Subject: Twin-prong robot for our stud-and-beam range

We run a robotics programme for children of nine and over. For next year we want a small remote-controlled robot chassis with two fixed prongs at the front, sold as a kit of studded construction elements. Children drive the prongs into slotted blocks and push the blocks about on indoor play mats. We expect to sell 50,000 kits a year.

It must fit our element system: 8 mm stud pitch, bricks 9.6 mm and plates 3.2 mm high, studs 4.8 mm across and 1.7 mm high, pin holes 4.9 mm, cross axles 4.8 mm. The blocks have two slots at 80 mm centres, each 8 mm wide, 12 mm high and 55 mm deep, with their middles 38 mm above the floor.

Ready to drive, it has to go into a tray of 235 x 145 x 80 mm and weigh no more than 500 g with its cells. It should push with 2 N at prong height, keep up 0.2 m/s while doing so on fresh cells, and turn on the spot. The mats leave 2 mm steps, which it must cross forwards and backwards. Other robots will ram it, so each prong has to take 4 N at its tip, straight back or sideways, without a lasting bend.

The supply is 9 V from cells that any shop sells. At an average draw of 3 W we want four hours of play. It must obey our two-channel 38 kHz infrared handset from any side, held 1 m above the floor and up to 1.5 m away.

Children build it and take it apart by hand. Only the cells and the electronics may need a tool. EN 71 and EN 62115 apply. Please give both flanks bold yellow and black stripes that show from above and from the side.

# The design

## What the mats and blocks ask

Mass is taken as 450 g, so the weight is 0.45 × 9.81 = 4.4 N. Three cases size the robot:

- **Pushing 2 N at prong height.** With some drag at the tail, the tyres must deliver about 2.4 N.
- **Ramming.** 4 N on a prong's tip, back or sideways.
- **Steps.** 2 mm edges, met from both ends.

## Where the bulk goes

| Choice | Taken | Rejected, and why |
|---|---|---|
| Steering | two driven wheels and a tail skid | a steered axle cannot turn on the spot; four fixed wheels scrub in every turn |
| Reduction | 3:1 | direct drive gives 0.02 N m a wheel at rated load, and 0.026 is needed; 5:1 gives only 0.16 m/s |
| Wheels | inside the flanks | gear and wheel outside the stripes: 129 + 2 × 14.8 = 159 mm, over 145 |
| Controller | behind the frame | on top: 13.6 + 48 + 43 = 105 mm high, over 80 |
| Six AA cells | two rows of three | one layer along the robot adds 3 × 14.7 = 44 mm: 257 mm long, over 235; across, it meets the tyres, 81.8 mm apart |
| Studs | pointing forward | pointing up, a push would shear the layers |

With the studs forward, the body is one stack from tail to nose, and a push on the prongs presses its layers together. Two 7-hole liftarms, each pinned to a beam in front of the motors and to the beams behind them, keep the layers between from pulling apart.

The stripes are 1 x 2 bricks in alternating colours. The upper stacks are swung 30° and the lower ones 24°, so their faces show from above and from the side.

## Prongs that survive a ramming

Each prong is a cross axle with a soft cap, together 119.8 mm long. Its tip stands 102 mm ahead of the front plate. It passes through two plates whose middles are 9.6 mm apart, and two moulded stops between them hold it both ways.

- Sideways: 4 N × 102.2 mm = 409 N mm. The cross has a section modulus of about 7.2 mm³, so the stress at the front plate is 57 MPa if the drum gives no help. ABS yields near 40 MPa. Acetal yields near 65 MPa, so the prongs are acetal.
- The rear plate reacts with about 4 × 104 / 9.6 = 43 N, and the front plate with 4 N more. Bricks brace the rear plate against the rear cross beam.
- Straight back: the buckling load over 102 mm is about 11 N, nearly three times the need.

Six pulleys on each prong form a drum 22.5 mm long, which stiffens its root. A 12-stud ledge joins one pin of each drum, so neither drum can turn. Two blocks under the ledge are the bumper; 64 mm of prong stands ahead of them for the 55 mm slots.

Bare, the tips could hurt an eye. So each has a rounded cap of soft TPE, 6.5 mm across, which leaves 0.75 mm on each side in the 8 mm slot. It is moulded round a flat tongue and through the tongue's hole, where 4 N sideways gives 16 MPa. The front plate and the pulleys can't pass the cap, so they go on before it, and the prong comes, and stays, in one piece with them.

## Drive: 8 teeth into 24

Two bought 9 V geared motors stand back to back. Each gives 360 rpm unloaded, 0.02 N m rated and 0.06 N m at stall.

| Per wheel | Needed | Given |
|---|---|---|
| Torque | 2.4 N × 21.6 mm / 2 = 0.026 N m | 0.02 × 3 × 0.92 = 0.055 N m rated, 0.166 at stall |
| Speed while pushing | 0.2 m/s | 0.27 × (1 − 0.026/0.166) = 0.23 m/s |

The tyres slip long before the motors stall.

The motor shaft and the wheel axle lie at the same height, and the motor reaches 15.9 mm below them. A 43.2 mm tyre leaves 5.7 mm under the motor. It also puts the prongs 37.6 mm above the floor, against slots centred at 38.

Each 4.78 mm axle runs dry in two 4.9 mm brick holes 16 mm apart. With about 2 N on the tyre, the outer hole carries 2 × 31.4 / 16 = 4 N. A moulded stop and a closed bush leave 0.6 mm of end play.

## Standing on two tyres and a skid

The cells sit at the tail, so the centre of mass lies an estimated 5 mm behind the axle. The rear skid, 68 mm behind the axle, stands on the floor. Two front skids clear it by 6.1 mm and catch a nod. The skids' soles are rounded to 3.2 mm for the 2 mm steps.

## Materials and processes

At 50,000 kits the 1 x 2 hole brick alone, 21 to a kit, runs to over a million a year. That settles moulding for the plastic pieces.

| Pieces | Material | Process and what it asks |
|---|---|---|
| Beams, bricks, plates | ABS | injection moulded; drafted outer walls, side cores for the beams' holes |
| Liftarms, pulleys, hubs, bushes | ABS | injection moulded; side slides form grooves, tyre beds and waists |
| Prongs, wheel axles | acetal | injection moulded, parted lengthwise |
| Prong caps | TPE | injection moulded onto the prongs, with front plate and pulleys already on |
| Snap pins, drum pins, skids | acetal | injection moulded, core pins for the bores |
| Gear / pinion | acetal / PA6 | injection moulded; unlike plastics for dry running |
| Tyres | natural rubber | press moulded |
| Controller case, cover, door | ABS | injection moulded, parted at the rim |
| Infrared dome | clear PC | injection moulded, polished tool |
| Cell contacts | phosphor bronze | stamped, formed, nickel plated |
| Board | FR4 | soldered |

Bought: motors with leads, cell holder, cells, switch, infrared receiver, board sockets, screws, clips and brass inserts.

## Power, leads and the handset

The cell holder has no wires. Its two studs wipe onto bow springs soldered into the board. A resettable fuse follows, then a transistor worked by the slide switch, a diode against reversed cells, and a dual bridge. These four are planned, but not in the model yet. Two stalled motors draw 2 × 0.36 = 0.72 A. Each lead carries half of that, through a stud plug rated 1 A and a board plug rated 2 A.

The left motor's lead runs down beside the left liftarm. The right motor's arches over the frame. Both plug in from outside the cover.

The receiver stands on a 16 mm holder under a clear dome, to look over the rear cross beam.

## Building it and changing cells

1. Fit the inserts, board, dome and cover to the case, then the cells, door and rear skid.
2. Press on the bearing bricks and the two beams behind the motors. Push each axle in from outside and press on its bush.
3. Add the motors, flanks, front plates (but for the prongs') and centre beams, pin on the liftarms and plug in the two leads.
4. Push in the prongs, each with its front plate and pulleys on, then fit drum pins, front beams and front skids. Bring the ledge in from below, behind the caps. The diagonal beams go on last.

The rear hole of each diagonal beam misses the stud grid by 0.8 mm, so an offset pin joins it.

The cells come out below through a door with two captive screws. The cover lifts off with the frame left whole. The motors come out only when the stack is parted.

## Check against the brief

| Target | Verdict |
|---|---|
| 235 x 145 x 80 mm | met: 213 x 129 x 69.5 mm |
| 500 g | 450 g estimated; to be weighed |
| Slots: 80 mm centres, 38 mm high, 55 mm deep | sizes met: 80, 37.6 and 64 mm. But 0.12 mm of play in the plates lets a tip stray by 0.12 × 102 / 12.8 = 1 mm, over the cap's 0.75 mm; if it catches, the prongs must be thicker where they lie in the plates' 4.9 mm holes |
| 4 N on a prong | to be tested: 57 against 65 MPa by calculation, without the notch at the stops, whose sharp corners need a radius, and the plates' studs must hold up to 47 N |
| 2 N push | to be tested: the skid takes 1.4 N and the tyres 3.0 N, so the floor must give a friction of about 0.8 |
| 0.2 m/s while pushing | to be tested: 0.23 m/s with a full 9 V at the motors, before the losses in diode and bridge |
| Turn on the spot | met: the wheels are driven separately, and at equal friction the tyres' 4.1 N × 43 mm = 176 N mm beats the skid's 0.3 × 68 = 20 |
| 2 mm steps | to be tested; 5.3 mm under the door, but the rear skid's sole meets a 2 mm edge at 68°, where friction over 0.4 jams it; it then needs a larger radius |
| 9 V, 3 W, 4 h | to be tested; nominally 9 × 2.5 / 3 = 7.5 h, but cells give less at 0.33 A; to be worked out from their discharge curve |
| Handset | to be tested; clear all round from about 27° up, and 32° is needed |
| Stud system | sizes met: pitch, heights, studs and holes as given. Studs of 4.9 mm would be 0.1 mm too thick, so they are 4.8 mm and the sockets 4.8 − 0.1 = 4.7 mm, to grip by 0.1 mm, on the bought motors and stud plugs too; their fit in your elements is to be tested |
| Built by hand | only the controller and its door need tools, but taking apart is missed in one place: the prongs can't be parted from their front plates and pulleys, and you have yet to say if that may stand; if not, the prongs' stops must be separate rings, so that plate and pulleys can slide off at the tail; the forces to part the other pieces by hand are to be tested |
| Stripes | met: four 9.6 mm bands on each flank, at least 12 mm wide from above and 13 mm high from the side |
| EN 71, EN 62115 | to be tested, above all the prong tips, which could hurt an eye. Each has a soft, rounded cap, moulded on for good and 1.5 mm narrower than the 8 mm slot, but a tip 6.5 mm across could still hurt one; that risk, the cap's hold and its play in the slot are to be tested. If it fails, the cap can grow taller in the 12 mm high slot; a wider one would need wider slots from you |
| 50,000 kits a year | tooling suits it; not costed |

Weak spots still open:

- The prongs bend visibly under 4 N: by about 13 mm at the tip if the drum keeps the root stiff, and by 30 mm or more if it doesn't.
- On slick floors the tyres slip below 2 N; there they need grippier rubber or more load.
- A square 3 mm edge can stop the rear skid in reverse.
- Each stripe stack turns on a single line of studs, and each bumper block on one pin, so a knock can swing them; each must get a second fixing.
- The lower stripes clear the tyres by only 0.95 mm, or 0.65 mm at the end of the axle's play.
- Stud, pin and cross-hole grips of 0.06 to 0.1 mm need very close moulding.

design.py (build123d, millimetres) builds the pieces and their assembly, and ends with product, the parts list, where each made piece names the folder of its shop programs. Its other words: bodies: what moves as one, the first standing still; joins: how the copies of a body hold; joints: a tree, each at 0 in the pose drawn; holds_by: the pair that keeps a setting, or hand, or load; flexible: thin and springy; stops: copies that meet at the end of a range; couples: gears, screws, belts and cables; rolls: how it runs on the floor; cables: drawn only; order: each copy with the way it comes from, and how far; show: about six seconds of the product at work; along: threaded on before the wire is fixed; yearly: how many are made in a year; spec: the ratings, loads, sizes and flows of such a product; drives: what moves each axis. Part 1 of 2:

FILE: design.py
"""Studded twin-prong robot chassis. The body's studs point forward (-y); it is one stack of layers from tail to nose."""
import math
from functools import cache

from build123d import *


# ---- Faces of the 8 mm stud system
PITCH = 8.0
PLAY = 0.2  # an element is this much shorter than its studs
BRICK, PLATE = 9.6, 3.2
STUD_D, STUD_H, STUD_BORE = 4.8, 1.7, 3.0
SOCKET, SOCKET_H = 4.7, 2.0  # the underside grips a stud 0.1 tight
WALL = (PITCH - PLAY - SOCKET) / 2
ROOF, RIB = 1.2, 1.0
POST_D = PITCH - SOCKET
TUBE_D, TUBE_BORE = PITCH * math.sqrt(2) - SOCKET, 4.6
DIMPLE_D, DIMPLE_H = 2.6, 1.5  # cores each solid stud from below
HOLE_D, HOLE_Z, HOLE_TUBE_D = 4.9, 5.8, 6.9
RECESS_D, RECESS_H = 6.2, 0.8
CORE_FOOT, CORE_TIP, CORE_H = 4.4, 1.2, 4.8  # pockets between a beam's holes
LEAD_IN = 0.3
DRAFT = 0.6
AXLE_D, AXLE_ARM = 4.78, 1.86  # every axle of the system; it runs 0.12 free in a hole
CROSS_D, CROSS_ARM = 4.72, 1.8  # the cross hole grips an axle 0.06 tight
HUB_D, HUB_L = 7.4, PITCH - PLAY
BUSH_L, BUSH_WAIST, BUSH_FLANGE = 5.0, 6.6, 1.1
LIFTARM_HOLES, LIFTARM_W = 7, 7.6

# ---- Snap pins
PIN_D, PIN_BORE, PIN_L = 4.98, 3.0, 7.9
COLLAR_D, COLLAR_FLAT = 6.0, 2.55  # the flat sinks the gate
LIP_D, LIP_FROM, LIP_LAND, LIP_LEAD = 5.5, 7.4, 0.1, 35
LIP_BACK, LIP_BACK_L = 55, 0.25  # a ramp, not a square ledge: a pin is meant to pull out again, at about 40 N
SLIT_W, SLIT_L = 1.2, 6.0
LONG_BORE_END = 2.65
SKID_D, SKID_H, SKID_SOLE = 7.4, 7.6, 2.0

# ---- Drums and prongs
PULLEY_D, PULLEY_T, PULLEYS = 24.4, 3.75, 6
GROOVE_D, GROOVE_MOUTH, GROOVE_FLOOR = 22.7, 1.9, 0.6
RIM_BORE, WEB_T = 20.4, 1.6
HOLE_CIRCLE, RING_D = 16.0, 6.7
DRUM_L = PULLEYS * PULLEY_T
DRUM_PIN_BODY, DRUM_PIN_RIDGE, PIN_SEAT = 4.8, 0.8, 0.4  # ridges at the size of the other pins, and a countersunk shoulder
PRONG_STUDS, PRONG_TAIL = 15, PITCH
CAP_D, CAP_L, CAP_NOSE, CAP_HOLE_D = 6.5, 8.4, 2.4, 2.4  # the soft cap is moulded round a flat tongue and through its hole
PRONG_L, TONGUE_L = PRONG_STUDS * PITCH - PLAY - CAP_NOSE, CAP_L - CAP_NOSE
STOP_D, STOP_T = 6.0, 1.4  # the stops on the prongs and the wheel axles

# ---- Wheel drive
MODULE, PRESSURE_ANGLE, BACKLASH = 1.0, 20.0, 0.2
PINION_TEETH, PINION_TIP, PINION_ROOT, SHIFT = 8, 10.6, 6.5, 0.45
GEAR_TEETH, GEAR_TIP, GEAR_ROOT, GEAR_FACE = 24, 25.0, 20.9, 3.8
GEAR_RIM_BORE, GEAR_HOLE_D, GEAR_HOLE_CIRCLE = 17.6, 3.6, 12.5
GEAR_HUB_L = HUB_L - PLAY
RATIO = GEAR_TEETH / PINION_TEETH
CENTRES = MODULE * (PINION_TEETH + GEAR_TEETH) / 2
END_PLAY = 0.6
TYRE_D, TYRE_W, TYRE_STRETCH, TYRE_SHOULDER = 43.2, 5.0, 0.8, 1.0
TREADS, TREAD_W, TREAD_DEEP, TREAD_L = 20, 2.0, 1.2, 1.9
BED_D, FLANGE_D, FLANGE_T, BED_BORE = 32.0, 34.4, 1.0, 29.0
WINDOW_D, WINDOW_CIRCLE = 6.6, 19.0
WHEEL_BOSS_L = 7.2
KEYS, KEY_W, KEY_H = 4, 2.4, 1.0  # the keys on the bed drive the tyre
MOTOR_STUDS, MOTOR_H, MOTOR_STEP, SHAFT_Z = 4, 3 * BRICK, 7 * PLATE, 12.2  # 9 V geared brick motor
JOURNAL_L, JOURNAL_BORE, THRUST_D, THRUST_T = 6.0, 5.0, 7.0, 1.5
MOTOR_RPM, MOTOR_STALL, MOTOR_RATED, MESH_EFFICIENCY = 360, 0.06, 0.02, 0.92
LEAD_D = 2.4  # 26 AWG cores, as the plugs' contacts take

# ---- Layout: x from the middle, y from the front wall's face, heights from the frame's underside
AXLE_Z = PITCH  # the drive hangs one row under the frame
GROUND = TYRE_D / 2 - AXLE_Z  # room under the frame
ROW = [(k + 0.5) * PITCH for k in range(7)]  # centres of the stud rows and columns
FLANK_X, MID_Z, PRONG_X = ROW[6], 3 * PITCH, 5 * PITCH
STRIPES, UPPER_SWING, LOWER_SWING = 4, 30, 24
FLANK_Y = [PLATE + (k + 1) * BRICK for k in range(STRIPES)]  # bases of the flank bricks
REAR_PLATE_Y = FLANK_Y[-1] + PLATE
REAR_BEAM_Y = REAR_PLATE_Y + BRICK
BACKSTOP_Y = 4 * PLATE
MOTOR_X, MOTOR_Y = MOTOR_STUDS * PITCH / 2, REAR_PLATE_Y - BRICK
AXLE_Y = REAR_PLATE_Y - HOLE_Z
SHAFT_Y = AXLE_Y - CENTRES
BEARING_X, GEAR_X = (ROW[1], ROW[3]), ROW[4]
WHEEL_X = GEAR_X + (GEAR_HUB_L + WHEEL_BOSS_L) / 2  # the wheel's boss butts on the gear's
BUSH_X = BEARING_X[0] - HUB_L / 2 - END_PLAY / 2  # its open end
WHEEL_AXLE_X = BUSH_X - BUSH_L + BUSH_FLANGE, WHEEL_X + WHEEL_BOSS_L / 2  # from the bush's floor to the wheel's outer face
WHEEL_STOP_X = BEARING_X[1] + HUB_L / 2 - RECESS_H + END_PLAY / 2, GEAR_X - GEAR_HUB_L / 2
LIFTARM_X, LIFTARM_Y = 2 * PITCH, -PLATE - HOLE_Z
DIAGONAL_FRONT, DIAGONAL_REAR = (4 * PITCH, -HOLE_Z), (6 * PITCH, REAR_BEAM_Y - HOLE_Z)
DIAGONAL_ANGLE = math.radians(16)
DIAGONAL_MISS = Vector(DIAGONAL_REAR) - Vector(DIAGONAL_FRONT) - Vector(math.sin(DIAGONAL_ANGLE), math.cos(DIAGONAL_ANGLE)) * 7 * PITCH  # its last hole is off the grid
PIN_OFFSET, PIN_TURN = DIAGONAL_MISS.length, math.degrees(math.atan2(DIAGONAL_MISS.X, DIAGONAL_MISS.Y))
DRUM_FACE_Y = -STUD_H - DRUM_L
DRUM_PIN_ANGLES = (60, 180, 300)  # from the inboard side; the last pin carries the ledge
LEDGE_Z = MID_Z + HOLE_CIRCLE / 2 * math.sin(math.radians(DRUM_PIN_ANGLES[-1]))
FORK_X, FORK_PIN_Y = 2 * PITCH, DRUM_FACE_Y - HOLE_Z
SILL_X, FRONT_SKID_X = 5 * PITCH, 4 * PITCH
SIDES = (-1, 1)

# ---- Controller, in its own frame: x from the middle, y from its studded face, z from the case's lower rim
DOOR_H, DOOR_T, DOOR_EDGE, DOOR_LIP_L, DOOR_LIP_H = 4.8, 2.4, 1.0, 40.0, 1.2
CASE_Z = -3.5  # the door below it clears the floor by 5.3
CASE_W, CASE_L, CASE_H, CASE_WALL, CASE_ROUND = 65.6, 57.4, 28.9, 1.5, 8.0
CASE_LIP_H = ROW[3] + HUB_L / 2 - CASE_Z - CASE_H  # the studded face rises behind the upper motor beam
CASE_STUDS = [(s * x, z - CASE_Z) for s in SIDES for x in ROW[:4] for z in ROW[:4] if x in BEARING_X or z in ROW[2:4]]
COVER_SCREWS, DOOR_SCREWS = ([(s * 36.0, y) for s in SIDES] for y in (25.4, 35.2))
BOSS_D, BOSS_CORE_D, PILOT_D, PILOT_MOUTH, PILOT_L = 6.4, 3.8, 1.7, 1.9, 9.0
SCREW_D, SCREW_L, SCREW_HEAD_D, SCREW_HEAD_H, SCREW_HOLE, EAR_T = 2.2, 9.5, 4.2, 1.8, 2.5, 1.5  # ST2.2, in the cover
DOOR_SCREW_D, DOOR_SCREW_L, DOOR_HEAD_D, DOOR_HEAD_H = 2.5, 12.0, 5.0, 2.1  # M2.5, head to ISO 7045
DOOR_NECK_D, DOOR_NECK_L, CLIP_D, CLIP_T, CLIP_GAP = 1.9, 8.0, 4.5, 0.5, 1.6  # a DIN 6799 clip on the neck keeps the screw in the door and lets it back out 5
DOOR_HOLE, DOOR_SINK_D, DOOR_BOSS_D = 2.7, 5.6, 8.6
DOOR_BOSS_H = DOOR_SCREW_L - DOOR_T
INSERT_D, INSERT_L, INSERT_HOLE = 3.5, 4.0, 3.42  # the door is opened often, so its screws run in brass; the knurl, 0.4 over the hole, is not drawn
SHOULDER_BORE, SHOULDER_T, CLIP_ROOM_D = 2.8, 2.0, 5.2  # the insert goes in from above, and the screw draws it onto this shoulder
LUG_Y, LUG_D = CASE_L + 4.6, 8.4
LUG_Z = SKID_H - GROUND - CASE_Z  # the robot stands on its tyres and the rear skid; the front skids clear the floor by 6 and only catch a nod
CELL_D, CELL_L, CELL_CAP_D, CELL_CAP_H = 14.3, 50.3, 5.1, 1.2  # IEC LR6
CELL_PITCH, CELL_ROWS = 14.7, 15.0
HOLDER = (57.0, 45.0, 29.6)
HOLDER_ROUND, HOLDER_END, HOLDER_SPRING = 6.5, 1.5, 3.2
HOLDER_AT = (-2.4, CASE_L - CASE_WALL - 0.7 - HOLDER[1] / 2, DOOR_T - DOOR_H + HOLDER[2] / 2)  # at the tail, so that the weight lies behind the axle
POLE_PITCH, POLE_D, POLE_H = 12.7, (8.4, 5.7), 2.8  # the holder's minus and plus stud, as on an IEC 6LR61 battery
POLE_Y = [HOLDER_AT[1] + way * POLE_PITCH / 2 for way in SIDES]
POLE_CHANNEL, RIB_PLAY, FRONT_RIB_X = 9.0, 0.6, 18.0  # between the two rear ribs only the small plus stud passes
HOLDER_RIBS = (POLE_Y[0] - POLE_CHANNEL, *(POLE_Y[1] + way * POLE_CHANNEL / 2 for way in SIDES))
CONTACT_T, CONTACT_W, CONTACT_R, CONTACT_FREE = 0.25, 6.4, 1.0, 10  # free, the crest stands 1 mm further out and presses with 3 N
CONTACT_TAIL_W, CONTACT_TAIL_L, CONTACT_HOLE_D, CONTACT_SLOT = 1.0, 1.8, 1.3, (3.4, 7.0)
CONTACT_X = HOLDER_AT[0] + HOLDER[0] / 2 + POLE_H + CONTACT_T / 2
CONTACT_KNEE_Z, CONTACT_FEET_Z = CASE_H + 0.6, (24.4, 1.0)
COVER_W, COVER_FROM, COVER_KNEE, COVER_TO, COVER_H, COVER_TAIL_H = 65.0, 10.0, 33.2, 44.5, 9.5, 3.5  # it lies behind the rear cross beam, and lifts off; its rear wall stands behind the plus contact
PLUG_BAY = (-13.5, 22.0)  # the cover's front left corner is left out as far as this, for the motor plugs and the fingers
BOARD_X, BOARD_Y, BOARD_T, BOARD_LIFT = (-30.6, 30.6), (11.9, 40.7), 1.0, 2.0
BOARD_NOTCH, BOARD_NOTCH_R = [v + CASE_WALL + 0.4 for v in PLUG_BAY], 1.0
BOARD_HOLES, BOARD_HOLE_D, PAD_D, PEG_D = [(-8.4, 15.0), (24.6, 31.4), (-27.0, 35.2)], 2.2, 4.0, 1.9
MOTOR_SOCKET_X, SOCKET_WINDOW = (-26.6, -19.4), 14.8
JST_SOCKET, JST_PLUG, JST_FLANGE, JST_KEY, JST_GRIP = (5.9, 7.6, 4.8), (4.6, 4.85, 3.4), (5.8, 2.0, 4.5), (1.0, 0.5), 0.04  # JST PH, two poles
SWITCH_AT, SWITCH, KNOB, SWITCH_TRAVEL = (8.4, 24.6), (8.6, 4.3, 4.7), (2.0, 2.0, 4.0), 2.0
EYE_AT, EYE_HOLDER, EYE_LENS_D = (23.2, 19.4), (6.0, 8.0, 16.0), 4.0  # the lens looks over the rear cross beam, and all round from 27 degrees up
DOME_BORE, DOME_WALL, DOME_FOOT_D, DOME_DRAFT = 11.0, 1.2, 14.8, 1.0
DOME_FOOT_H = COVER_H - CASE_WALL - BOARD_LIFT - BOARD_T - PLAY / 2
LAMP_AT, LAMP_D = (12.4, 19.4), 2.0

UP = (Align.CENTER, Align.CENTER, Align.MIN)
DOWN = (Align.CENTER, Align.CENTER, Align.MAX)
CUT = Mode.SUBTRACT


def span(studs):
    return studs * PITCH - PLAY


# ---- Shared features
@cache
def stud(diameter=STUD_D):
    with BuildPart() as p:
        Cylinder(diameter / 2, STUD_H, align=UP)
        chamfer(p.edges().sort_by(Axis.Z)[-1], LEAD_IN)
    return p.part


@cache
def pin_hole(draft=0.0):
    """The counterbored hole through one module, along z about its middle; drafted where the mould's halves form it."""
    lean, floor = math.tan(math.radians(draft)), HUB_L / 2 - RECESS_H
    with BuildPart() as p:
        with BuildSketch(Plane.XZ):
            Polygon((0, 0), (HOLE_D / 2, 0), (HOLE_D / 2 + lean * floor, floor), (RECESS_D / 2, floor), (RECESS_D / 2 + lean, floor + 1), (0, floor + 1), align=None)
            mirror(about=Plane.XZ)
        revolve(axis=Axis.Z)
    return p.part


@cache
def cross(across=CROSS_D, arm=CROSS_ARM):
    with BuildSketch() as s:
        Rectangle(across + 1, arm)
        Rectangle(arm, across + 1)
        Circle(across / 2, mode=Mode.INTERSECT)
    return s.sketch


@cache
def cross_hole(length):
    """The hole that grips an axle, along z about its middle, with a lead-in at each end."""
    with BuildPart() as p:
        with BuildSketch(Plane.XY.offset(length / 2)):
            add(cross(CROSS_D + 2 * LEAD_IN, CROSS_ARM + 2 * LEAD_IN))
        with BuildSketch(Plane.XY.offset(length / 2 - LEAD_IN)):
            add(cross())
        loft()
        mirror(about=Plane.XY)
        extrude(cross(), length / 2 - LEAD_IN, both=True)
    return p.part


@cache
def underside(nx, ny):
    """The room that takes the studs below: walls, with posts in a single row and tubes in a wider element."""
    with BuildSketch() as s:
        Rectangle(span(nx) - 2 * WALL, span(ny) - 2 * WALL)
        if ny > 1:
            with GridLocations(PITCH, PITCH, nx - 1, ny - 1):
                Circle(TUBE_D / 2, mode=CUT)
                Circle(TUBE_BORE / 2)
        elif nx > 1:
            with GridLocations(PITCH, PITCH, nx - 1, 1):
                Circle(POST_D / 2, mode=CUT)
    return s.sketch


@cache
def cross_shaft(length):
    with BuildPart() as p:
        Cylinder(AXLE_D / 2, length, align=UP)
        chamfer(p.edges().filter_by(GeomType.CIRCLE), 2 * LEAD_IN)
        extrude(cross(AXLE_D + 1, AXLE_ARM), length, mode=Mode.INTERSECT)
    return p.part


@cache
def gate_flat():
    with BuildPart() as p:
        with Locations((COLLAR_FLAT, 0, 0)):
            Box(COLLAR_D, COLLAR_D, 2 * RECESS_H, align=(Align.MIN, Align.CENTER, Align.CENTER))
    return p.part


@cache
def snap_end(modules=1, bore_end=PIN_BORE):
    """A pin from the middle of its collar: a slit tube whose lip snaps into the far counterbore. The lip is oval, so that it fits the hole once the slit closes."""
    more = (modules - 1) * PITCH
    with BuildPart() as p:
        with BuildSketch(Plane.XZ):
            Polygon((0, 0), (COLLAR_D / 2, 0), (COLLAR_D / 2, RECESS_H), (PIN_D / 2, RECESS_H), (PIN_D / 2, more + LIP_FROM), (0, more + LIP_FROM), align=None)
        revolve(axis=Axis.Z)
        for z, height, taper in ((LIP_FROM, -LIP_BACK_L, LIP_BACK), (LIP_FROM, LIP_LAND, 0), (LIP_FROM + LIP_LAND, PIN_L - LIP_FROM - LIP_LAND, LIP_LEAD)):
            with BuildSketch(Plane.XY.offset(more + z)):
                SlotOverall(LIP_D, HOLE_D)
            extrude(amount=height, taper=taper)
        with BuildSketch(Plane.XZ):
            Polygon((0, 0), (bore_end / 2, 0), (PIN_BORE / 2, more + PIN_L), (0, more + PIN_L), align=None)
        revolve(axis=Axis.Z, mode=CUT)
        with BuildSketch(Plane.XZ):
            with Locations((0, more + PIN_L)):
                SlotOverall(2 * SLIT_L, SLIT_W, rotation=90)
        extrude(amount=LIP_D, both=True, mode=CUT)
    return p.part


def involute_outline(teeth, tip_d, root_d, shift, phase):
    alpha = math.radians(PRESSURE_ANGLE)
    base_r = MODULE * teeth / 2 * math.cos(alpha)
    thick = MODULE * (math.pi / 2 + 2 * shift * math.tan(alpha)) - BACKLASH / 2
    inv = lambda a: math.tan(a) - a
    half = lambda r: thick / (MODULE * teeth) + inv(alpha) - inv(math.acos(min(base_r / r, 1)))
    polar = lambda r, a: (r * math.cos(a), r * math.sin(a))
    flank, root_r, step = [base_r + (tip_d / 2 - base_r) * f for f in (0, 0.1, 0.3, 0.6, 1)], root_d / 2, 2 * math.pi / teeth
    with BuildSketch() as s:
        with BuildLine():
            for a in ((k + phase) * step for k in range(teeth)):
                for way in SIDES:
                    Line(polar(root_r, a + way * half(root_r)), polar(base_r, a + way * half(base_r)))
                    Spline(*(polar(r, a + way * half(r)) for r in flank))
                ThreePointArc(*(polar(tip_d / 2, a + f * half(tip_d / 2)) for f in (-1, 0, 1)))
                ThreePointArc(polar(root_r, a + half(root_r)), polar(root_r, a + step / 2), polar(root_r, a + step - half(root_r)))
        make_face()
    return s.sketch


# ---- Studded elements: origin in the middle of the base, length along x, studs along z
def make_beam(studs):
    """Technic brick, one stud wide, with a hole between each two hollow studs."""
    with BuildPart() as p:
        with BuildSketch():
            Rectangle(span(studs), span(1))
        extrude(amount=BRICK, taper=DRAFT)
        extrude(underside(studs, 1), SOCKET_H, mode=CUT)
        with BuildPart(mode=Mode.PRIVATE) as pocket:
            with BuildSketch(Plane.XY.offset(SOCKET_H)):
                Rectangle(CORE_FOOT, SOCKET - PLAY)
            with BuildSketch(Plane.XY.offset(CORE_H)):
                Rectangle(CORE_TIP, SOCKET - 2 * PLAY)
            loft()
        with GridLocations(PITCH, PITCH, studs, 1):
            add(pocket.part, mode=CUT)
            with Locations((0, 0, BRICK)):
                add(stud())
                with Locations((0, 0, STUD_H)):
                    Cylinder(STUD_BORE / 2, STUD_H + ROOF, align=DOWN, mode=CUT)
        with GridLocations(PITCH, PITCH, studs - 1, 1):
            with Locations((0, 0, HOLE_Z)):
                add(pin_hole(), rotation=(90, 0, 0), mode=CUT)
    return p.part


def make_brick(studs):
    with BuildPart() as p:
        with BuildSketch():
            Rectangle(span(studs), span(1))
        extrude(amount=BRICK, taper=DRAFT)
        extrude(underside(studs, 1), SOCKET_H, mode=CUT)
        with BuildSketch(Plane.XY.offset(SOCKET_H)):
            with GridLocations(PITCH, PITCH, studs, 1):
                Rectangle(SOCKET, SOCKET)
        extrude(amount=BRICK - ROOF - SOCKET_H, taper=DRAFT, mode=CUT)
        with GridLocations(PITCH, PITCH, studs, 1):
            with Locations((0, 0, BRICK)):
                add(stud())
            with Locations((0, 0, BRICK - ROOF)):
                Cone(DIMPLE_D / 2, DIMPLE_D / 2 - LEAD_IN, DIMPLE_H, align=UP, mode=CUT)
    return p.part


def make_plate(nx, ny, holes=False):
    with BuildPart() as p:
        with BuildSketch():
            Rectangle(span(nx), span(ny))
        extrude(amount=PLATE, taper=DRAFT)
        extrude(underside(nx, ny), SOCKET_H, mode=CUT)
        with GridLocations(PITCH, PITCH, nx, ny):
            with Locations((0, 0, PLATE)):
                add(stud())
            with Locations((0, 0, SOCKET_H)):
                Cone(DIMPLE_D / 2, DIMPLE_D / 2 - LEAD_IN, DIMPLE_H, align=UP, mode=CUT)
        if holes:
            with BuildSketch():  # the tubes are thickened between the seats of the studs
                with GridLocations(PITCH, PITCH, nx - 1, ny - 1):
                    Circle(HOLE_TUBE_D / 2)
                with GridLocations(PITCH, PITCH, nx, ny):
                    Circle(SOCKET / 2, mode=CUT)
            extrude(amount=SOCKET_H)
            with GridLocations(PITCH, PITCH, nx - 1, ny - 1):
                Cylinder(HOLE_D / 2, PLATE, align=UP, mode=CUT)
                with Locations((0, 0, PLATE)):
                    Cone(HOLE_D / 2, HOLE_D / 2 + LEAD_IN, LEAD_IN, align=DOWN, mode=CUT)
    return p.part


# ---- Technic elements: axis along z
def make_liftarm():
    with BuildPart() as p:
        with BuildSketch() as outline:
            SlotCenterToCenter((LIFTARM_HOLES - 1) * PITCH, LIFTARM_W)
        for way in SIDES:
            extrude(outline.sketch, way * HUB_L / 2, taper=DRAFT)
        with GridLocations(PITCH, PITCH, LIFTARM_HOLES, 1):
            add(pin_hole(DRAFT), mode=CUT)
    return p.part


def make_pulley():
    with BuildPart() as p:
        with BuildSketch(Plane.XZ):
            Polygon((0, 0), (GROOVE_D / 2, 0), (GROOVE_D / 2, GROOVE_FLOOR / 2), (PULLEY_D / 2, GROOVE_MOUTH / 2), (PULLEY_D / 2, PULLEY_T / 2 - 0.1),
                    (PULLEY_D / 2 - 0.1, PULLEY_T / 2), (RIM_BORE / 2, PULLEY_T / 2), (RIM_BORE / 2, WEB_T / 2), (HUB_D / 2, WEB_T / 2), (HUB_D / 2, PULLEY_T / 2), (0, PULLEY_T / 2), align=None)
            mirror(about=Plane.XZ)
        revolve(axis=Axis.Z)
        with PolarLocations(HOLE_CIRCLE / 2, 6):
            Cylinder(RING_D / 2, PULLEY_T)
            Cylinder(HOLE_D / 2, PULLEY_T, mode=CUT)
        chamfer(p.edges().filter_by(GeomType.CIRCLE).filter_by(lambda e: math.isclose(e.radius, HOLE_D / 2)), PIN_SEAT)
        add(cross_hole(PULLEY_T), mode=CUT)
    return p.part


def make_prong():
    """z = 0 is its tail. It lies in the holes of the prong plate and the backstop plate, and its two stops between them. The tongue at its end holds the cap, and lets the pulleys pass."""
    with BuildPart() as p:
        add(cross_shaft(PRONG_L))
        with Locations((0, 0, PRONG_TAIL), (0, 0, PRONG_TAIL + BACKSTOP_Y - 2 * PLATE - PLAY - STOP_T)):
            Cylinder(STOP_D / 2, STOP_T, align=UP)
        with Locations(*((way * (AXLE_D + AXLE_ARM) / 2, 0, PRONG_L) for way in SIDES)):
            Box(AXLE_D, AXLE_D, TONGUE_L, align=DOWN, mode=CUT)
        with Locations((0, 0, PRONG_L - TONGUE_L / 2)):
            Cylinder(CAP_HOLE_D / 2, AXLE_D, rotation=(0, 90, 0), mode=CUT)
    return p.part


def make_prong_cap():
    """In its prong's frame; it fills the tongue's hole."""
    with BuildPart() as p:
        with Locations((0, 0, PRONG_L + CAP_NOSE)):
            Cylinder(CAP_D / 2, CAP_L, align=DOWN)
        fillet(p.edges().sort_by(Axis.Z)[-1], CAP_D / 2 - 0.5)
        add(make_prong(), mode=CUT)
    return p.part


def make_wheel_axle():
    """z = 0 is its inner end, which bottoms in the bush. The stop runs in the outer bearing's counterbore, and the gear is pressed against it."""
    with BuildPart() as p:
        add(cross_shaft(WHEEL_AXLE_X[1] - WHEEL_AXLE_X[0]))
        with Locations((0, 0, WHEEL_STOP_X[0] - WHEEL_AXLE_X[0])):
            Cylinder(STOP_D / 2 - PLAY / 2, WHEEL_STOP_X[1] - WHEEL_STOP_X[0], align=UP)
    return p.part


def make_drum_pin():
    """A hollow pin with a stud for a head. Four ridges grip the pulleys' outer holes, and the shoulder seats in the first."""
    length = DRUM_L - PLAY
    with BuildPart() as p:
        Cylinder(PIN_D / 2, length, align=DOWN)
        chamfer(p.edges().sort_by(Axis.Z)[0], PIN_SEAT)
        with BuildSketch():
            Circle(DRUM_PIN_BODY / 2)
            add(cross(PIN_D + 1, DRUM_PIN_RIDGE))
        extrude(amount=-DRUM_L, mode=Mode.INTERSECT)
        Cone(HOLE_D / 2 - PLAY, HOLE_D / 2 + PIN_SEAT, PIN_SEAT + PLAY, align=DOWN)
        add(stud())
        Cone(PIN_BORE / 2, PIN_BORE / 2 - LEAD_IN, length, align=DOWN, mode=CUT)
    return p.part


def make_friction_pin():
    with BuildPart() as p:
        add(snap_end())
        mirror(about=Plane.XY)
        add(gate_flat(), mode=CUT)
    return p.part


def make_long_pin():
    """One module snaps into the ledge or a liftarm; two pass down through the fork beam or both motor beams. The unslit shank is tight in its hole."""
    with BuildPart() as p:
        add(snap_end(2, LONG_BORE_END))
        add(snap_end(), rotation=(180, 0, 0))
        add(gate_flat(), mode=CUT)
    return p.part


def make_offset_pin():
    """Snaps into the rear cross beam below and into the diagonal beam above; the upper half is set off toward that beam's hole"""
    with BuildPart() as p:
        add(snap_end(), rotation=(180, 0, 0))
        with Locations((-PIN_OFFSET, 0, 0)):
            add(snap_end())
        add(gate_flat(), mode=CUT)
    return p.part


def make_skid():
    """Origin on the shoulder that bears under the beam."""
    with BuildPart() as p:
        Cylinder(SKID_D / 2, SKID_H, align=DOWN)
        fillet(p.edges().sort_by(Axis.Z)[0], SKID_D / 2 - 0.5)
        with Locations((0, 0, -PLAY / 2)):
            add(snap_end())
        Cone(PIN_BORE / 2 - LEAD_IN, PIN_BORE / 2, SKID_H - SKID_SOLE, align=DOWN, mode=CUT)
    return p.part


def make_bush():
    """Closed at its lower end, so that the axle bottoms in it and keeps its end play."""
    with BuildPart() as p:
        Cylinder(BUSH_WAIST / 2, BUSH_L)
        with Locations(*((0, 0, way * (BUSH_L - BUSH_FLANGE) / 2) for way in SIDES)):
            Cylinder(HUB_D / 2, BUSH_FLANGE)
        add(cross_hole(BUSH_L), mode=CUT)
        with Locations((0, 0, -BUSH_L / 2)):
            Cylinder(HUB_D / 2, BUSH_FLANGE, align=UP)
    return p.part


def make_pinion():
    with BuildPart() as p:
        extrude(involute_outline(PINION_TEETH, PINION_TIP, PINION_ROOT, SHIFT, 0), GEAR_HUB_L / 2, both=True)
        add(cross_hole(GEAR_HUB_L), mode=CUT)
    return p.part


def make_gear():
    with BuildPart() as p:
        extrude(involute_outline(GEAR_TEETH, GEAR_TIP, GEAR_ROOT, -SHIFT, 0.5), GEAR_FACE / 2, both=True)
        Cylinder(GEAR_RIM_BORE / 2, GEAR_FACE, mode=CUT)
        Cylinder(GEAR_RIM_BORE / 2, WEB_T)
        for align, way in ((UP, 1), (DOWN, -1)):
            with BuildSketch():
                Circle(HUB_D / 2)
            extrude(amount=way * GEAR_HUB_L / 2, taper=DRAFT)
        with PolarLocations(GEAR_HOLE_CIRCLE / 2, 4, start_angle=45):
            Cylinder(GEAR_HOLE_D / 2, GEAR_FACE, mode=CUT)
        add(cross_hole(GEAR_HUB_L), mode=CUT)
    return p.part


def make_wheel_hub():
    lean = (TYRE_W - WEB_T) / 2 * math.tan(math.radians(2))
    with BuildPart() as p:
        with BuildSketch(Plane.XZ):
            Polygon((0, 0), (BED_D / 2, 0), (BED_D / 2, TYRE_W / 2 - FLANGE_T), (FLANGE_D / 2, TYRE_W / 2 - FLANGE_T), (FLANGE_D / 2, TYRE_W / 2), (BED_BORE / 2 + lean, TYRE_W / 2),
                    (BED_BORE / 2, WEB_T / 2), (HUB_D / 2 + lean, WEB_T / 2), (HUB_D / 2, WHEEL_BOSS_L / 2), (0, WHEEL_BOSS_L / 2), align=None)
            mirror(about=Plane.XZ)
        revolve(axis=Axis.Z)
        with PolarLocations(BED_D / 2, KEYS):
            Box(2 * KEY_H, KEY_W, TYRE_W - 2 * FLANGE_T)
        with PolarLocations(WINDOW_CIRCLE / 2, 6):
            Cylinder(WINDOW_D / 2, TYRE_W, mode=CUT)
        add(cross_hole(WHEEL_BOSS_L), mode=CUT)
    return p.part


def make_tyre():
    """As moulded, its bore under the size of the bed; notches take the hub's keys."""
    bead, ledge = TYRE_W / 2 - FLANGE_T, FLANGE_D / 2 + 0.1
    with BuildPart() as p:
        with BuildSketch(Plane.XZ) as section:
            Polygon(((BED_D - TYRE_STRETCH) / 2, 0), (TYRE_D / 2, 0), (TYRE_D / 2, TYRE_W / 2), (ledge, TYRE_W / 2), (ledge, bead), ((BED_D - TYRE_STRETCH) / 2, bead), align=None)
            mirror(about=Plane.XZ)
            fillet(section.vertices().group_by(Axis.X)[-1].filter_by(lambda v: abs(v.Y) > 1), TYRE_SHOULDER)
        revolve(axis=Axis.Z)
        with PolarLocations(BED_D / 2, KEYS):
            Box(2 * KEY_H + PLAY, KEY_W, TYRE_W, mode=CUT)
        for way, start in zip(SIDES, (90 / TREADS, -90 / TREADS)):
            with Locations((0, 0, way * TYRE_W / 2)):
                with PolarLocations(TYRE_D / 2, TREADS, start_angle=start):
                    Box(2 * TREAD_DEEP, TREAD_W, 2 * TREAD_L, mode=CUT)
    return p.part


# ---- Controller
def ears(screws, width, diameter=BOSS_D):
    """The two screw ears, each joined to the side of a box of this width."""
    with BuildSketch() as s:
        for x, y in screws:
            with Locations((x, y)):
                Circle(diameter / 2)
            inner = math.copysign(width / 2 - 1, x)
            with Locations(((x + inner) / 2, y)):
                Rectangle(abs(x - inner), diameter)
    return s.sketch


def bay_wall_x(z):
    return CASE_W / 2 - CASE_WALL - z * math.tan(math.radians(DRAFT))


def case_block(inset):
    """The case's outside, or with the wall for inset its cell bay: drafted, and round along the upper rear edge."""
    lean = (CASE_H - inset) * math.tan(math.radians(DRAFT))
    with BuildPart() as p:
        with BuildSketch():
            with Locations((0, inset)):
                Rectangle(CASE_W - 2 * inset, CASE_L - 2 * inset, align=(Align.CENTER, Align.MIN))
        front = lean if inset else 0  # a side core forms the studded face, which stays square
        with BuildSketch(Plane.XY.offset(CASE_H - inset)):
            with Locations((0, inset + front)):
                Rectangle(CASE_W - 2 * inset - 2 * lean, CASE_L - 2 * inset - lean - front, align=(Align.CENTER, Align.MIN))
        loft()
        fillet(p.edges().group_by(Axis.Z)[-1].sort_by(Axis.Y)[-1], CASE_ROUND - inset)
    return p.part


def contact_slots():
    """Where the cell contacts pass the deck, along the right wall."""
    with BuildPart() as p:
        with Locations(*((bay_wall_x(CASE_H - CASE_WALL), y, CASE_H) for y in POLE_Y)):
            Box(*CONTACT_SLOT, CASE_WALL, align=(Align.MAX, Align.CENTER, Align.MAX))
    return p.part


def make_controller_case():
    with BuildPart() as p:
        add(case_block(0))
        for z, less in ((CASE_H, 0), (CASE_H + CASE_LIP_H, PLAY / 2)):
            with BuildSketch(Plane.XY.offset(z)):
                Rectangle(span(8) - 2 * less, CASE_WALL - less, align=(Align.CENTER, Align.MIN))
        loft()
        extrude(ears(COVER_SCREWS, CASE_W), CASE_H, taper=DRAFT)
        extrude(ears(DOOR_SCREWS, CASE_W, DOOR_BOSS_D), DOOR_BOSS_H, taper=DRAFT)
        with BuildSketch():
            with Locations((0, LUG_Y)):
                Circle(LUG_D / 2)
                Rectangle(LUG_D, LUG_Y - CASE_L + 1, align=(Align.CENTER, Align.MAX))
        extrude(amount=LUG_Z + HUB_L, taper=DRAFT)
        with BuildSketch():
            with Locations((0, LUG_Y)):
                Circle(LUG_D / 2)
        extrude(amount=LUG_Z, taper=DRAFT)
        add(case_block(CASE_WALL), mode=CUT)
        side, front = HOLDER_AT[0] + HOLDER[0] / 2 + RIB_PLAY, HOLDER_AT[1] - HOLDER[1] / 2 - RIB_PLAY
        with BuildSketch():  # the ribs guide the holder and keep it off the contacts
            with Locations(*((side, y) for y in HOLDER_RIBS)):
                Rectangle(CASE_W / 2 - 1 - side, RIB, align=(Align.MIN, Align.CENTER))
            with Locations(*((way * FRONT_RIB_X, front) for way in SIDES)):
                Rectangle(RIB, front - 1, align=(Align.CENTER, Align.MAX))
        extrude(amount=CASE_H - CASE_WALL + 0.2, taper=-DRAFT)
        with Locations((0, LUG_Y, LUG_Z + HUB_L / 2)):
            add(pin_hole(DRAFT), mode=CUT)
        with Locations(*(Plane.XZ.location * Pos(x, z) for x, z in CASE_STUDS)):
            add(stud())
            Cylinder(STUD_BORE / 2, STUD_H, align=UP, mode=CUT)
        with Locations(*DOOR_SCREWS):
            Cone(CLIP_ROOM_D / 2, CLIP_ROOM_D / 2 - PLAY, DOOR_BOSS_H - INSERT_L - SHOULDER_T, align=UP, mode=CUT)
            Cylinder(SHOULDER_BORE / 2, DOOR_BOSS_H, align=UP, mode=CUT)
            with Locations((0, 0, DOOR_BOSS_H)):
                Cylinder(INSERT_HOLE / 2, INSERT_L, align=DOWN, mode=CUT)
                Cone(INSERT_HOLE / 2, INSERT_HOLE / 2 + LEAD_IN, LEAD_IN, align=DOWN, mode=CUT)
        with Locations(*COVER_SCREWS):
            Cone(BOSS_CORE_D / 2, BOSS_CORE_D / 2 - LEAD_IN, CASE_H - PILOT_L, align=UP, mode=CUT)
        with Locations((0, 0, CASE_H)):
            with Locations(*COVER_SCREWS):
                Cone(PILOT_D / 2, PILOT_MOUTH / 2, PILOT_L, align=DOWN, mode=CUT)
            with Locations(*BOARD_HOLES):
                Cylinder(PAD_D / 2, BOARD_LIFT, align=UP)
                Cylinder(PEG_D / 2, BOARD_LIFT + BOARD_T + 1, align=UP)
        add(contact_slots(), mode=CUT)
    return p.part


def make_battery_door():
    """A tray under the case; z = 0 is its rim. The ears are as deep as the tray, and the screws' heads are sunk in them."""
    with BuildPart() as p:
        with BuildSketch():
            Rectangle(CASE_W, CASE_L, align=(Align.CENTER, Align.MIN))
            add(ears(DOOR_SCREWS, CASE_W, DOOR_BOSS_D))
        extrude(amount=-DOOR_H, taper=1)
        chamfer(p.edges().group_by(Axis.Z)[0].filter_by(lambda e: abs(e.center().X) < CASE_W / 2 - 1), DOOR_EDGE)
        with BuildSketch():
            with Locations((0, CASE_L / 2)):
                Rectangle(CASE_W - 2 * CASE_WALL, CASE_L - 2 * CASE_WALL)
        extrude(amount=DOOR_T - DOOR_H, taper=1, mode=CUT)
        for wall, inward, length in ((CASE_L - CASE_WALL, -1, DOOR_LIP_L), (CASE_WALL, 1, 2 * (FRONT_RIB_X - RIB))):  # two lips locate it in the case
            for root, height, taper in ((0, DOOR_LIP_H, 1), (2 * PLAY, DOOR_T - DOOR_H, -1)):
                with BuildSketch():
                    with Locations((0, wall + inward * (PLAY + RIB - root) / 2)):
                        Rectangle(length, RIB + root)
                extrude(amount=height, taper=taper)
        with Locations(*DOOR_SCREWS):
            Cylinder(DOOR_HOLE / 2, DOOR_T, align=DOWN, mode=CUT)
            with Locations((0, 0, -DOOR_T)):
                Cylinder(DOOR_SINK_D / 2, DOOR_H - DOOR_T, align=DOWN, mode=CUT)
    return p.part


def cover_block(inset):
    slope = math.atan2(COVER_H - COVER_TAIL_H, COVER_TO - COVER_KNEE)
    knee, to, top = COVER_KNEE - inset * math.tan(slope / 2), COVER_TO - inset, COVER_H - inset
    with BuildPart() as p:
        with BuildSketch():
            with Locations((0, COVER_FROM + inset)):
                Rectangle(COVER_W - 2 * inset, to - COVER_FROM - inset, align=(Align.CENTER, Align.MIN))
            with Locations((PLUG_BAY[0] + inset, PLUG_BAY[1] + inset)):
                Rectangle(COVER_W, COVER_TO, align=Align.MAX, mode=CUT)
        extrude(amount=top, taper=1)
        split(bisect_by=Plane((0, knee, top), z_dir=(0, math.sin(slope), math.cos(slope))), keep=Keep.BOTTOM)
        if not inset:
            fillet(p.edges().filter_by(lambda e: e.center().Z > 0.1), 1.0)
    return p.part


def socket_window():
    """Both motor sockets look forward through the cover's wall."""
    with BuildPart() as p:
        with BuildSketch():
            with Locations((sum(MOTOR_SOCKET_X) / 2, PLUG_BAY[1] + CASE_WALL / 2)):
                Rectangle(SOCKET_WINDOW, 3 * CASE_WALL)
        extrude(amount=COVER_H - CASE_WALL, taper=4)
    return p.part


def make_controller_cover():
    """z = 0 is its rim, on top of the case. Its posts clamp the board, and its roof holds the dome down."""
    board_top = BOARD_LIFT + BOARD_T
    with BuildPart() as p:
        add(cover_block(0))
        extrude(ears(COVER_SCREWS, COVER_W), EAR_T)
        add(cover_block(CASE_WALL), mode=CUT)
        with BuildPart(mode=Mode.PRIVATE) as posts:
            with BuildSketch(Plane.XY.offset(board_top)):
                with Locations(*BOARD_HOLES):
                    Circle(PAD_D / 2 + 0.1)
            extrude(amount=COVER_H, taper=-1)
            add(cover_block(CASE_WALL / 2), mode=Mode.INTERSECT)
        add(posts.part)
        with Locations(*((x, y, board_top) for x, y in BOARD_HOLES)):
            Cylinder(BOARD_HOLE_D / 2, 2.5, align=UP, mode=CUT)
        with Locations(*COVER_SCREWS):
            Cylinder(SCREW_HOLE / 2, EAR_T, align=UP, mode=CUT)
        add(socket_window(), mode=CUT)
        with BuildSketch(Plane.XY.offset(COVER_H)):
            with Locations(SWITCH_AT):
                Rectangle(KNOB[0] + SWITCH_TRAVEL + 1, KNOB[1] + 1)
            with Locations(EYE_AT):
                Circle(DOME_BORE / 2 + DOME_WALL + PLAY / 2)
            with Locations(LAMP_AT):
                Circle(LAMP_D / 2)
        extrude(amount=-CASE_WALL, mode=CUT)
    return p.part


def make_infrared_dome():
    """z = 0 is its foot, which stands on the board under the cover's roof; the dome is centred on the receiver's lens."""
    height, lean = EYE_HOLDER[2], math.tan(math.radians(DOME_DRAFT))
    with BuildPart() as p:
        Cone(DOME_FOOT_D / 2, DOME_FOOT_D / 2 - lean * DOME_FOOT_H, DOME_FOOT_H, align=UP)
        for radius, mode in ((DOME_BORE / 2 + DOME_WALL, Mode.ADD), (DOME_BORE / 2, CUT)):
            top = radius - lean * height
            with BuildSketch(Plane.XZ):
                with BuildLine():
                    Polyline((0, height + top), (0, 0), (radius, 0), (top, height))
                    CenterArc((0, height), top, 0, 90)
                make_face()
            revolve(axis=Axis.Z, mode=mode)
    return p.part


def contact_line():
    """The middle of the strip as fitted, in x and z from the board's underside: tail, knee, upper foot, crest, lower foot."""
    under = CASE_H + BOARD_LIFT
    upper, lower = ((bay_wall_x(z) - CONTACT_T / 2 - CONTACT_X, z - under) for z in CONTACT_FEET_Z)
    return [(0, CONTACT_TAIL_L), (0, CONTACT_KNEE_Z - under), upper, (0, HOLDER_AT[2] - under), lower]


def make_cell_contact():
    """A bow spring with both feet on the bay's wall; the holder's stud wipes up to its crest. The tail is soldered into the board."""
    with BuildPart() as p:
        with BuildSketch(Plane.XZ):
            with BuildLine():
                FilletPolyline(*contact_line(), radius=CONTACT_R + CONTACT_T / 2)
            trace(line_width=CONTACT_T)
        extrude(amount=CONTACT_W / 2, both=True)
        with Locations(*((0, way * (CONTACT_TAIL_W + CONTACT_W) / 2, 0) for way in SIDES)):
            Box(1, CONTACT_W, CONTACT_TAIL_L, align=UP, mode=CUT)
    return p.part


def make_controller_board():
    with BuildPart() as p:
        with BuildSketch() as outline:
            with Locations((sum(BOARD_X) / 2, sum(BOARD_Y) / 2)):
                Rectangle(BOARD_X[1] - BOARD_X[0], BOARD_Y[1] - BOARD_Y[0])
            with Locations(tuple(BOARD_NOTCH)):
                Rectangle(COVER_W, COVER_TO, align=Align.MAX, mode=CUT)
            fillet(outline.vertices().sort_by_distance((*BOARD_NOTCH, 0))[0], BOARD_NOTCH_R)
            with Locations(*BOARD_HOLES):
                Circle(BOARD_HOLE_D / 2, mode=CUT)
            with Locations(*((CONTACT_X, y) for y in POLE_Y)):
                Circle(CONTACT_HOLE_D / 2, mode=CUT)
        extrude(amount=BOARD_T)
    return p.part


# ---- Bought parts
def make_motor_case():
    """Studs up, shaft toward +x; the lead's plug sits on the step."""
    with BuildPart() as p:
        Box(span(MOTOR_STUDS), span(MOTOR_STUDS), MOTOR_H, align=UP)
        with Locations((-PLAY / 2, 0, MOTOR_STEP)):
            Box(MOTOR_STUDS * PITCH, MOTOR_STUDS * PITCH, MOTOR_H, align=(Align.MIN, Align.CENTER, Align.MIN), mode=CUT)
        extrude(underside(MOTOR_STUDS, MOTOR_STUDS), SOCKET_H, mode=CUT)
        for x, z, rows in ((-PITCH, MOTOR_H, MOTOR_STUDS), (PITCH, MOTOR_STEP, 2)):
            with Locations((x, 0, z)):
                with GridLocations(PITCH, PITCH, 2, rows):
                    add(stud())
        with Locations(Location((span(MOTOR_STUDS) / 2, 0, SHAFT_Z), (0, 90, 0))):
            Cylinder(JOURNAL_BORE / 2, JOURNAL_L, align=DOWN, mode=CUT)
            with Locations((0, 0, 0.1 - JOURNAL_L)):
                Cylinder(THRUST_D / 2 + 0.2, THRUST_T + 0.2, align=DOWN, mode=CUT)
    return p.part


def make_motor_shaft():
    """z = 0 is the face of the case."""
    with BuildPart() as p:
        with Locations((0, 0, -1)):
            add(cross_shaft(PITCH + 1))
        Cylinder(AXLE_D / 2, JOURNAL_L, align=DOWN)
        with Locations((0, 0, -JOURNAL_L)):
            Cylinder(THRUST_D / 2, THRUST_T, align=DOWN)
    return p.part


def make_stud_plug():
    with BuildPart() as p:
        Box(span(2), span(2), 2 * PLATE, align=UP)
        extrude(underside(2, 2), SOCKET_H, mode=CUT)
        with Locations((0, 0, 2 * PLATE)):
            with GridLocations(PITCH, PITCH, 2, 2):
                add(stud())
    return p.part


CELL_SPOTS = [(y * CELL_PITCH, z * CELL_ROWS / 2, way) for y in (-1, 0, 1) for z in SIDES for way in [z * (-1) ** abs(y)]]  # way: the end of the plus pole
CELL_PLUS_X = HOLDER[0] / 2 - HOLDER_END - 0.5


def make_cell_holder():
    """Two rows of three, back to back; each cell lies between a rivet and a coil spring, drawn as fitted. Its poles are two studs on the right end."""
    with BuildPart() as p:
        Box(*HOLDER)
        fillet(p.edges().filter_by(Axis.X), HOLDER_ROUND)
        room = HOLDER[0] - 2 * HOLDER_END
        with BuildSketch(Plane.YZ):
            for y, z, _ in CELL_SPOTS:
                with Locations((y, z)):
                    Circle(CELL_D / 2 + 0.05)
                with Locations((y, 2 * z)):
                    Rectangle(CELL_PITCH + 1.2, CELL_ROWS)
        extrude(amount=room / 2, both=True, mode=CUT)
        for y, z, way in CELL_SPOTS:
            with Locations(Location((0, y, z), (0, way * 90, 0))):
                with Locations((0, 0, CELL_PLUS_X)):
                    Cylinder(CELL_CAP_D / 2, 1.0, align=UP)
                with Locations((0, 0, CELL_PLUS_X - CELL_L)):
                    Cone(4.0, 2.5, HOLDER_SPRING, align=DOWN)
        with BuildSketch(Plane.YZ.offset(HOLDER[0] / 2)):
            for way, diameter in zip(SIDES, POLE_D):
                with Locations((way * POLE_PITCH / 2, 0)):
                    Circle(diameter / 2)
        extrude(amount=POLE_H)
    return p.part


def make_cell():
    with BuildPart() as p:
        Cylinder(CELL_D / 2, CELL_L - CELL_CAP_H, align=UP)
        chamfer(p.edges().filter_by(GeomType.CIRCLE), 0.4)
        Cylinder(CELL_CAP_D / 2, CELL_L, align=UP)
    return p.part


def pan_head(diameter, height):
    with BuildPart() as p:
        Cylinder(diameter / 2, height, align=UP)
        chamfer(p.edges().sort_by(Axis.Z)[-1], 0.7)
        with Locations((0, 0, height)):
            for turn in (0, 90):
                Box(2.2, 0.5, 1.0, rotation=(0, 0, turn), align=DOWN, mode=CUT)
    return p.part


def make_screw():
    with BuildPart() as p:
        add(pan_head(SCREW_HEAD_D, SCREW_HEAD_H))
        Cylinder(SCREW_D / 2, SCREW_L - SCREW_HEAD_H, align=DOWN)
        with Locations((0, 0, -SCREW_L)):
            Cone(0.2, SCREW_D / 2, SCREW_HEAD_H, align=UP)
    return p.part


def make_door_screw():
    with BuildPart() as p:
        add(pan_head(DOOR_HEAD_D, DOOR_HEAD_H))
        Cylinder(DOOR_NECK_D / 2, DOOR_NECK_L, align=DOWN)
        with Locations((0, 0, -DOOR_NECK_L)):
            Cylinder(DOOR_SCREW_D / 2, DOOR_SCREW_L - DOOR_NECK_L, align=DOWN)
    return p.part


def make_screw_clip():
    """Open toward -x."""
    with BuildPart() as p:
        with BuildSketch():
            Circle(CLIP_D / 2)
            Circle(DOOR_NECK_D / 2, mode=CUT)
            Rectangle(CLIP_D, CLIP_GAP, align=(Align.MAX, Align.CENTER), mode=CUT)
        extrude(amount=CLIP_T)
    return p.part


def make_insert():
    with BuildPart() as p:
        Cylinder(INSERT_D / 2, INSERT_L, align=DOWN)
        Cylinder(DOOR_SCREW_D / 2, INSERT_L, align=DOWN, mode=CUT)
    return p.part


def make_board_socket():
    """Origin under the middle of its mouth, which faces -y."""
    with BuildPart() as p:
        Box(*JST_SOCKET, align=(Align.CENTER, Align.MIN, Align.MIN))
        with Locations((0, 0, JST_SOCKET[2] / 2)):
            Box(JST_PLUG[0] - JST_GRIP, JST_PLUG[1], JST_PLUG[2] - JST_GRIP, align=(Align.CENTER, Align.MIN, Align.CENTER), mode=CUT)
            Box(JST_KEY[0] + 0.1, JST_PLUG[1], JST_SOCKET[2], align=(Align.CENTER, Align.MIN, Align.MIN), mode=CUT)
    return p.part


def make_board_plug():
    """In its socket's frame; the rib on top keys it, and the flange stops on the socket's mouth."""
    with BuildPart() as p:
        with Locations((0, 0, JST_SOCKET[2] / 2)):
            Box(*JST_FLANGE, align=(Align.CENTER, Align.MAX, Align.CENTER))
            Box(*JST_PLUG, align=(Align.CENTER, Align.MIN, Align.CENTER))
            with Locations((0, 0, JST_PLUG[2] / 2)):
                Box(JST_KEY[0], JST_PLUG[1], JST_KEY[1], align=(Align.CENTER, Align.MIN, Align.MIN))
    return p.part


def make_infrared_receiver():
    """Its lens looks up from the top of a holder, in which the three leads run down to the board."""
    with BuildPart() as p:
        Box(*EYE_HOLDER, align=UP)
        with Locations((0, 0, EYE_HOLDER[2])):
            Sphere(EYE_LENS_D / 2)
    return p.part


def make_switch_body():
    with BuildPart() as p:
        Box(*SWITCH, align=UP)
        with Locations((0, 0, SWITCH[2])):
            Box(KNOB[0] + SWITCH_TRAVEL, KNOB[1] + 0.2, 1.0, align=DOWN, mode=CUT)
            with Locations((0, 0, -0.5)):
                Box(SWITCH[0] - 1, SWITCH[1] - 1, 2.0, align=DOWN, mode=CUT)
    return p.part


def make_switch_slider():
    """z = 0 is the top of the switch's body."""
    with BuildPart() as p:
        with Locations((0, 0, -0.5)):
            Box(KNOB[0], KNOB[1], KNOB[2] + 0.5, align=UP)
            Box(SWITCH[0] - 1 - SWITCH_TRAVEL, SWITCH[1] - 1.2, 2.0, align=DOWN)
    return p.part


# ---- Where each copy sits
def at(x, y, z):
    return Vector(x, y, GROUND + z)


def forward(x, y, z, turn=0):
    """An element with its base at y and its studs forward; turn 90 stands it on end."""
    return Location(at(x, y, z), (90, 0, 0)) * Rot(0, 0, turn)


def outward(side, x, y, z):
    return Location(at(side * x, y, z), (0, side * 90, 0))


def swung(side, y, z, angle):
    """A stripe brick turned outward about the stud at the flank's corner."""
    return forward(side * FLANK_X, y, z, 90 - side * (90 - angle)) * Pos(PITCH / 2, 0, 0)


def stripes(layers):
    return [swung(s, y, z, angle) for s in SIDES for z, angle in ((ROW[5], UPPER_SWING), (ROW[0], -LOWER_SWING)) for y in layers]


def diagonal(side):
    """Holes upright, studs inward, the second hole on the front pin."""
    along = Vector(side * math.sin(DIAGONAL_ANGLE), math.cos(DIAGONAL_ANGLE), 0)
    inward = Vector(-side * math.cos(DIAGONAL_ANGLE), math.sin(DIAGONAL_ANGLE), 0)
    return Plane(at(side * DIAGONAL_FRONT[0], DIAGONAL_FRONT[1], ROW[6]) + along * 3 * PITCH - inward * HOLE_Z, along, inward).location


def drum_pin(side, angle):
    a = math.radians(angle)
    return forward(side * (PRONG_X - HOLE_CIRCLE / 2 * math.cos(a)), DRUM_FACE_Y, MID_Z + HOLE_CIRCLE / 2 * math.sin(a))


case = Location(at(0, REAR_PLATE_Y, CASE_Z))
deck = case * Pos(0, 0, CASE_H)
board = deck * Pos(0, 0, BOARD_LIFT)
holder = case * Pos(*HOLDER_AT)
switch = board * Pos(*SWITCH_AT, BOARD_T)
eye = board * Pos(*EYE_AT, BOARD_T)
jacks = [board * Pos(x, PLUG_BAY[1], BOARD_T) for x in MOTOR_SOCKET_X]

places = {
    "Cross beam": [forward(0, y, ROW[5]) for y in (0, REAR_BEAM_Y)],
    "Ledge beam": [forward(0, DRUM_FACE_Y, LEDGE_Z)],
    "Diagonal beam": [diagonal(s) for s in SIDES],
    "Motor beam": [forward(0, REAR_PLATE_Y, z) for z in ROW[2:4]],
    "Centre beam": [forward(0, -PLATE, z) for z in ROW[2:4]],
    "Sill beam": [forward(s * SILL_X, 0, ROW[0]) for s in SIDES],
    "Fork beam": [Plane(at(s * (FORK_X - HOLE_Z), FORK_PIN_Y + PITCH, LEDGE_Z - PITCH), (0, 1, 0), (s, 0, 0)).location for s in SIDES],
    "Yellow stripe brick": stripes(FLANK_Y[0::2]),

    "Black stripe brick": stripes(FLANK_Y[1::2]),
    "Bearing brick": [forward(s * x, REAR_PLATE_Y, AXLE_Z, 90) for s in SIDES for x in BEARING_X],
    "Sill brick": [forward(0, 0, ROW[0])],
    "Flank brick": [forward(s * FLANK_X, y, ROW[3], -90) for s in SIDES for y in FLANK_Y],
    "Brace brick": [forward(s * k * PITCH, y, ROW[4]) for s in SIDES for k, y in zip((4, 4, 5), FLANK_Y[1:])],
    "Brace end brick": [forward(s * ROW[5], y, ROW[4]) for s in SIDES for y in FLANK_Y[1:3]],
    "Flank plate": [forward(s * FLANK_X, y, MID_Z, 90) for s in SIDES for y in (PLATE, REAR_PLATE_Y)],
    "Tie plate": [forward(s * 3 * PITCH, 2 * PLATE, ROW[1]) for s in SIDES],
    "Nose plate": [forward(0, 0, MID_Z)],
    "Bulkhead plate": [forward(0, PLATE, MID_Z, 90), forward(0, 2 * PLATE, MID_Z)],
    "Wall plate": [forward(s * 3 * PITCH, PLATE, 2 * PITCH, 90) for s in SIDES],
    "Backstop plate": [forward(s * PRONG_X, BACKSTOP_Y, MID_Z, 90) for s in SIDES],
    "Spacer plate": [forward(s * PRONG_X, k * PLATE, z) for s in SIDES for k, z in ((2, ROW[4]), (3, ROW[4]), (3, ROW[1]))],
    "Brace plate": [forward(s * ROW[4], REAR_PLATE_Y, 5 * PITCH, 90) for s in SIDES],
    "Prong plate": [forward(s * PRONG_X, PLATE, MID_Z, 90) for s in SIDES],
    "Liftarm": [Location(at(s * LIFTARM_X, (LIFTARM_Y + AXLE_Y) / 2, ROW[4]), (0, 0, 90)) for s in SIDES],
    "Pulley": [forward(s * PRONG_X, -STUD_H - (k + 0.5) * PULLEY_T, MID_Z) for s in SIDES for k in range(PULLEYS)],
    "Prong": [forward(s * PRONG_X, BACKSTOP_Y - PLATE + PRONG_TAIL, MID_Z) for s in SIDES],
    "Prong cap": [forward(s * PRONG_X, BACKSTOP_Y - PLATE + PRONG_TAIL, MID_Z) for s in SIDES],
    "Drum pin": [drum_pin(s, a) for s in SIDES for a in DRUM_PIN_ANGLES],
    "Friction pin": [Location(at(s * x, y, z)) for x, y, z in ((LIFTARM_X, LIFTARM_Y, 4 * PITCH), (*DIAGONAL_FRONT, 6 * PITCH)) for s in SIDES],
    "Long pin": [Location(at(s * x, y, z), (180, 0, 0)) for x, y, z in ((FORK_X, FORK_PIN_Y, LEDGE_Z - PITCH / 2), (LIFTARM_X, AXLE_Y, 4 * PITCH)) for s in SIDES],
    "Offset pin": [Location(at(s * DIAGONAL_REAR[0], DIAGONAL_REAR[1], 6 * PITCH), (0, 0, 90 - s * PIN_TURN)) for s in SIDES],
    "Skid": [Location(at(s * FRONT_SKID_X, -HOLE_Z, PLAY / 2)) for s in SIDES] + [case * Pos(0, LUG_Y, LUG_Z)],
    "Bush": [outward(s, BUSH_X - BUSH_L / 2, AXLE_Y, AXLE_Z) for s in SIDES],
    "Wheel axle": [outward(s, WHEEL_AXLE_X[0], AXLE_Y, AXLE_Z) for s in SIDES],
    "Pinion": [outward(s, GEAR_X, SHAFT_Y, AXLE_Z) for s in SIDES],
    "Gear": [outward(s, GEAR_X, AXLE_Y, AXLE_Z) for s in SIDES],
    "Wheel hub": [outward(s, WHEEL_X, AXLE_Y, AXLE_Z) for s in SIDES],
    "Tyre": [outward(s, WHEEL_X, AXLE_Y, AXLE_Z) for s in SIDES],
    "Motor": [forward(s * MOTOR_X, MOTOR_Y, AXLE_Z, 90 - s * 90) for s in SIDES],
    "Motor shaft": [outward(s, 2 * MOTOR_X - PLAY / 2, SHAFT_Y, AXLE_Z) for s in SIDES],
    "Motor plug": [forward(s * (MOTOR_X + PITCH), MOTOR_Y - MOTOR_STEP, AXLE_Z) for s in SIDES],
    "Controller case": [case],
    "Controller cover": [deck],
    "Cell": [holder * Location((0, y, z), (0, way * 90, 0)) * Pos(0, 0, CELL_PLUS_X - CELL_L) for y, z, way in CELL_SPOTS],
    "Screw": [deck * Pos(x, y, EAR_T) for x, y in COVER_SCREWS],
    "Door screw": [case * Location((x, y, -DOOR_T), (180, 0, 0)) for x, y in DOOR_SCREWS],
    "Screw clip": [case * Location((x, y, 0), (0, 0, 90 - s * 90)) for s, (x, y) in zip(SIDES, DOOR_SCREWS)],
    "Insert": [case * Pos(x, y, DOOR_BOSS_H) for x, y in DOOR_SCREWS],
    "Cell contact": [board * Pos(CONTACT_X, y) for y in POLE_Y],
}

if __name__ == "__main__":
    beams = {n: make_beam(n) for n in (2, 4, 6, 8, 10, 12, 14)}
    brick_1x1, plate_1x2, plate_1x6, plate_2x6 = make_brick(1), make_plate(2, 1), make_plate(6, 1), make_plate(6, 2)

    def placed(name, piece):
        return [place * piece for place in places[name]]

    assembly = Compound(children=[
        *placed("Cross beam", beams[14]),  # Cross beam
        *placed("Ledge beam", beams[12]),  # Ledge beam
        *placed("Diagonal beam", beams[10]),  # Diagonal beam
        *placed("Motor beam", beams[8]),  # Motor beam
        *placed("Centre beam", beams[6]),  # Centre beam
        *placed("Sill beam", beams[4]),  # Sill beam
        *placed("Fork beam", beams[4]),  # Fork beam
        *placed("Yellow stripe brick", beams[2]),  # Yellow stripe brick
        *placed("Black stripe brick", beams[2]),  # Black stripe brick
        *placed("Bearing brick", beams[2]),  # Bearing brick
        *placed("Sill brick", beams[2]),  # Sill brick
        *placed("Flank brick", brick_1x1),  # Flank brick
        *placed("Brace brick", make_brick(2)),  # Brace brick
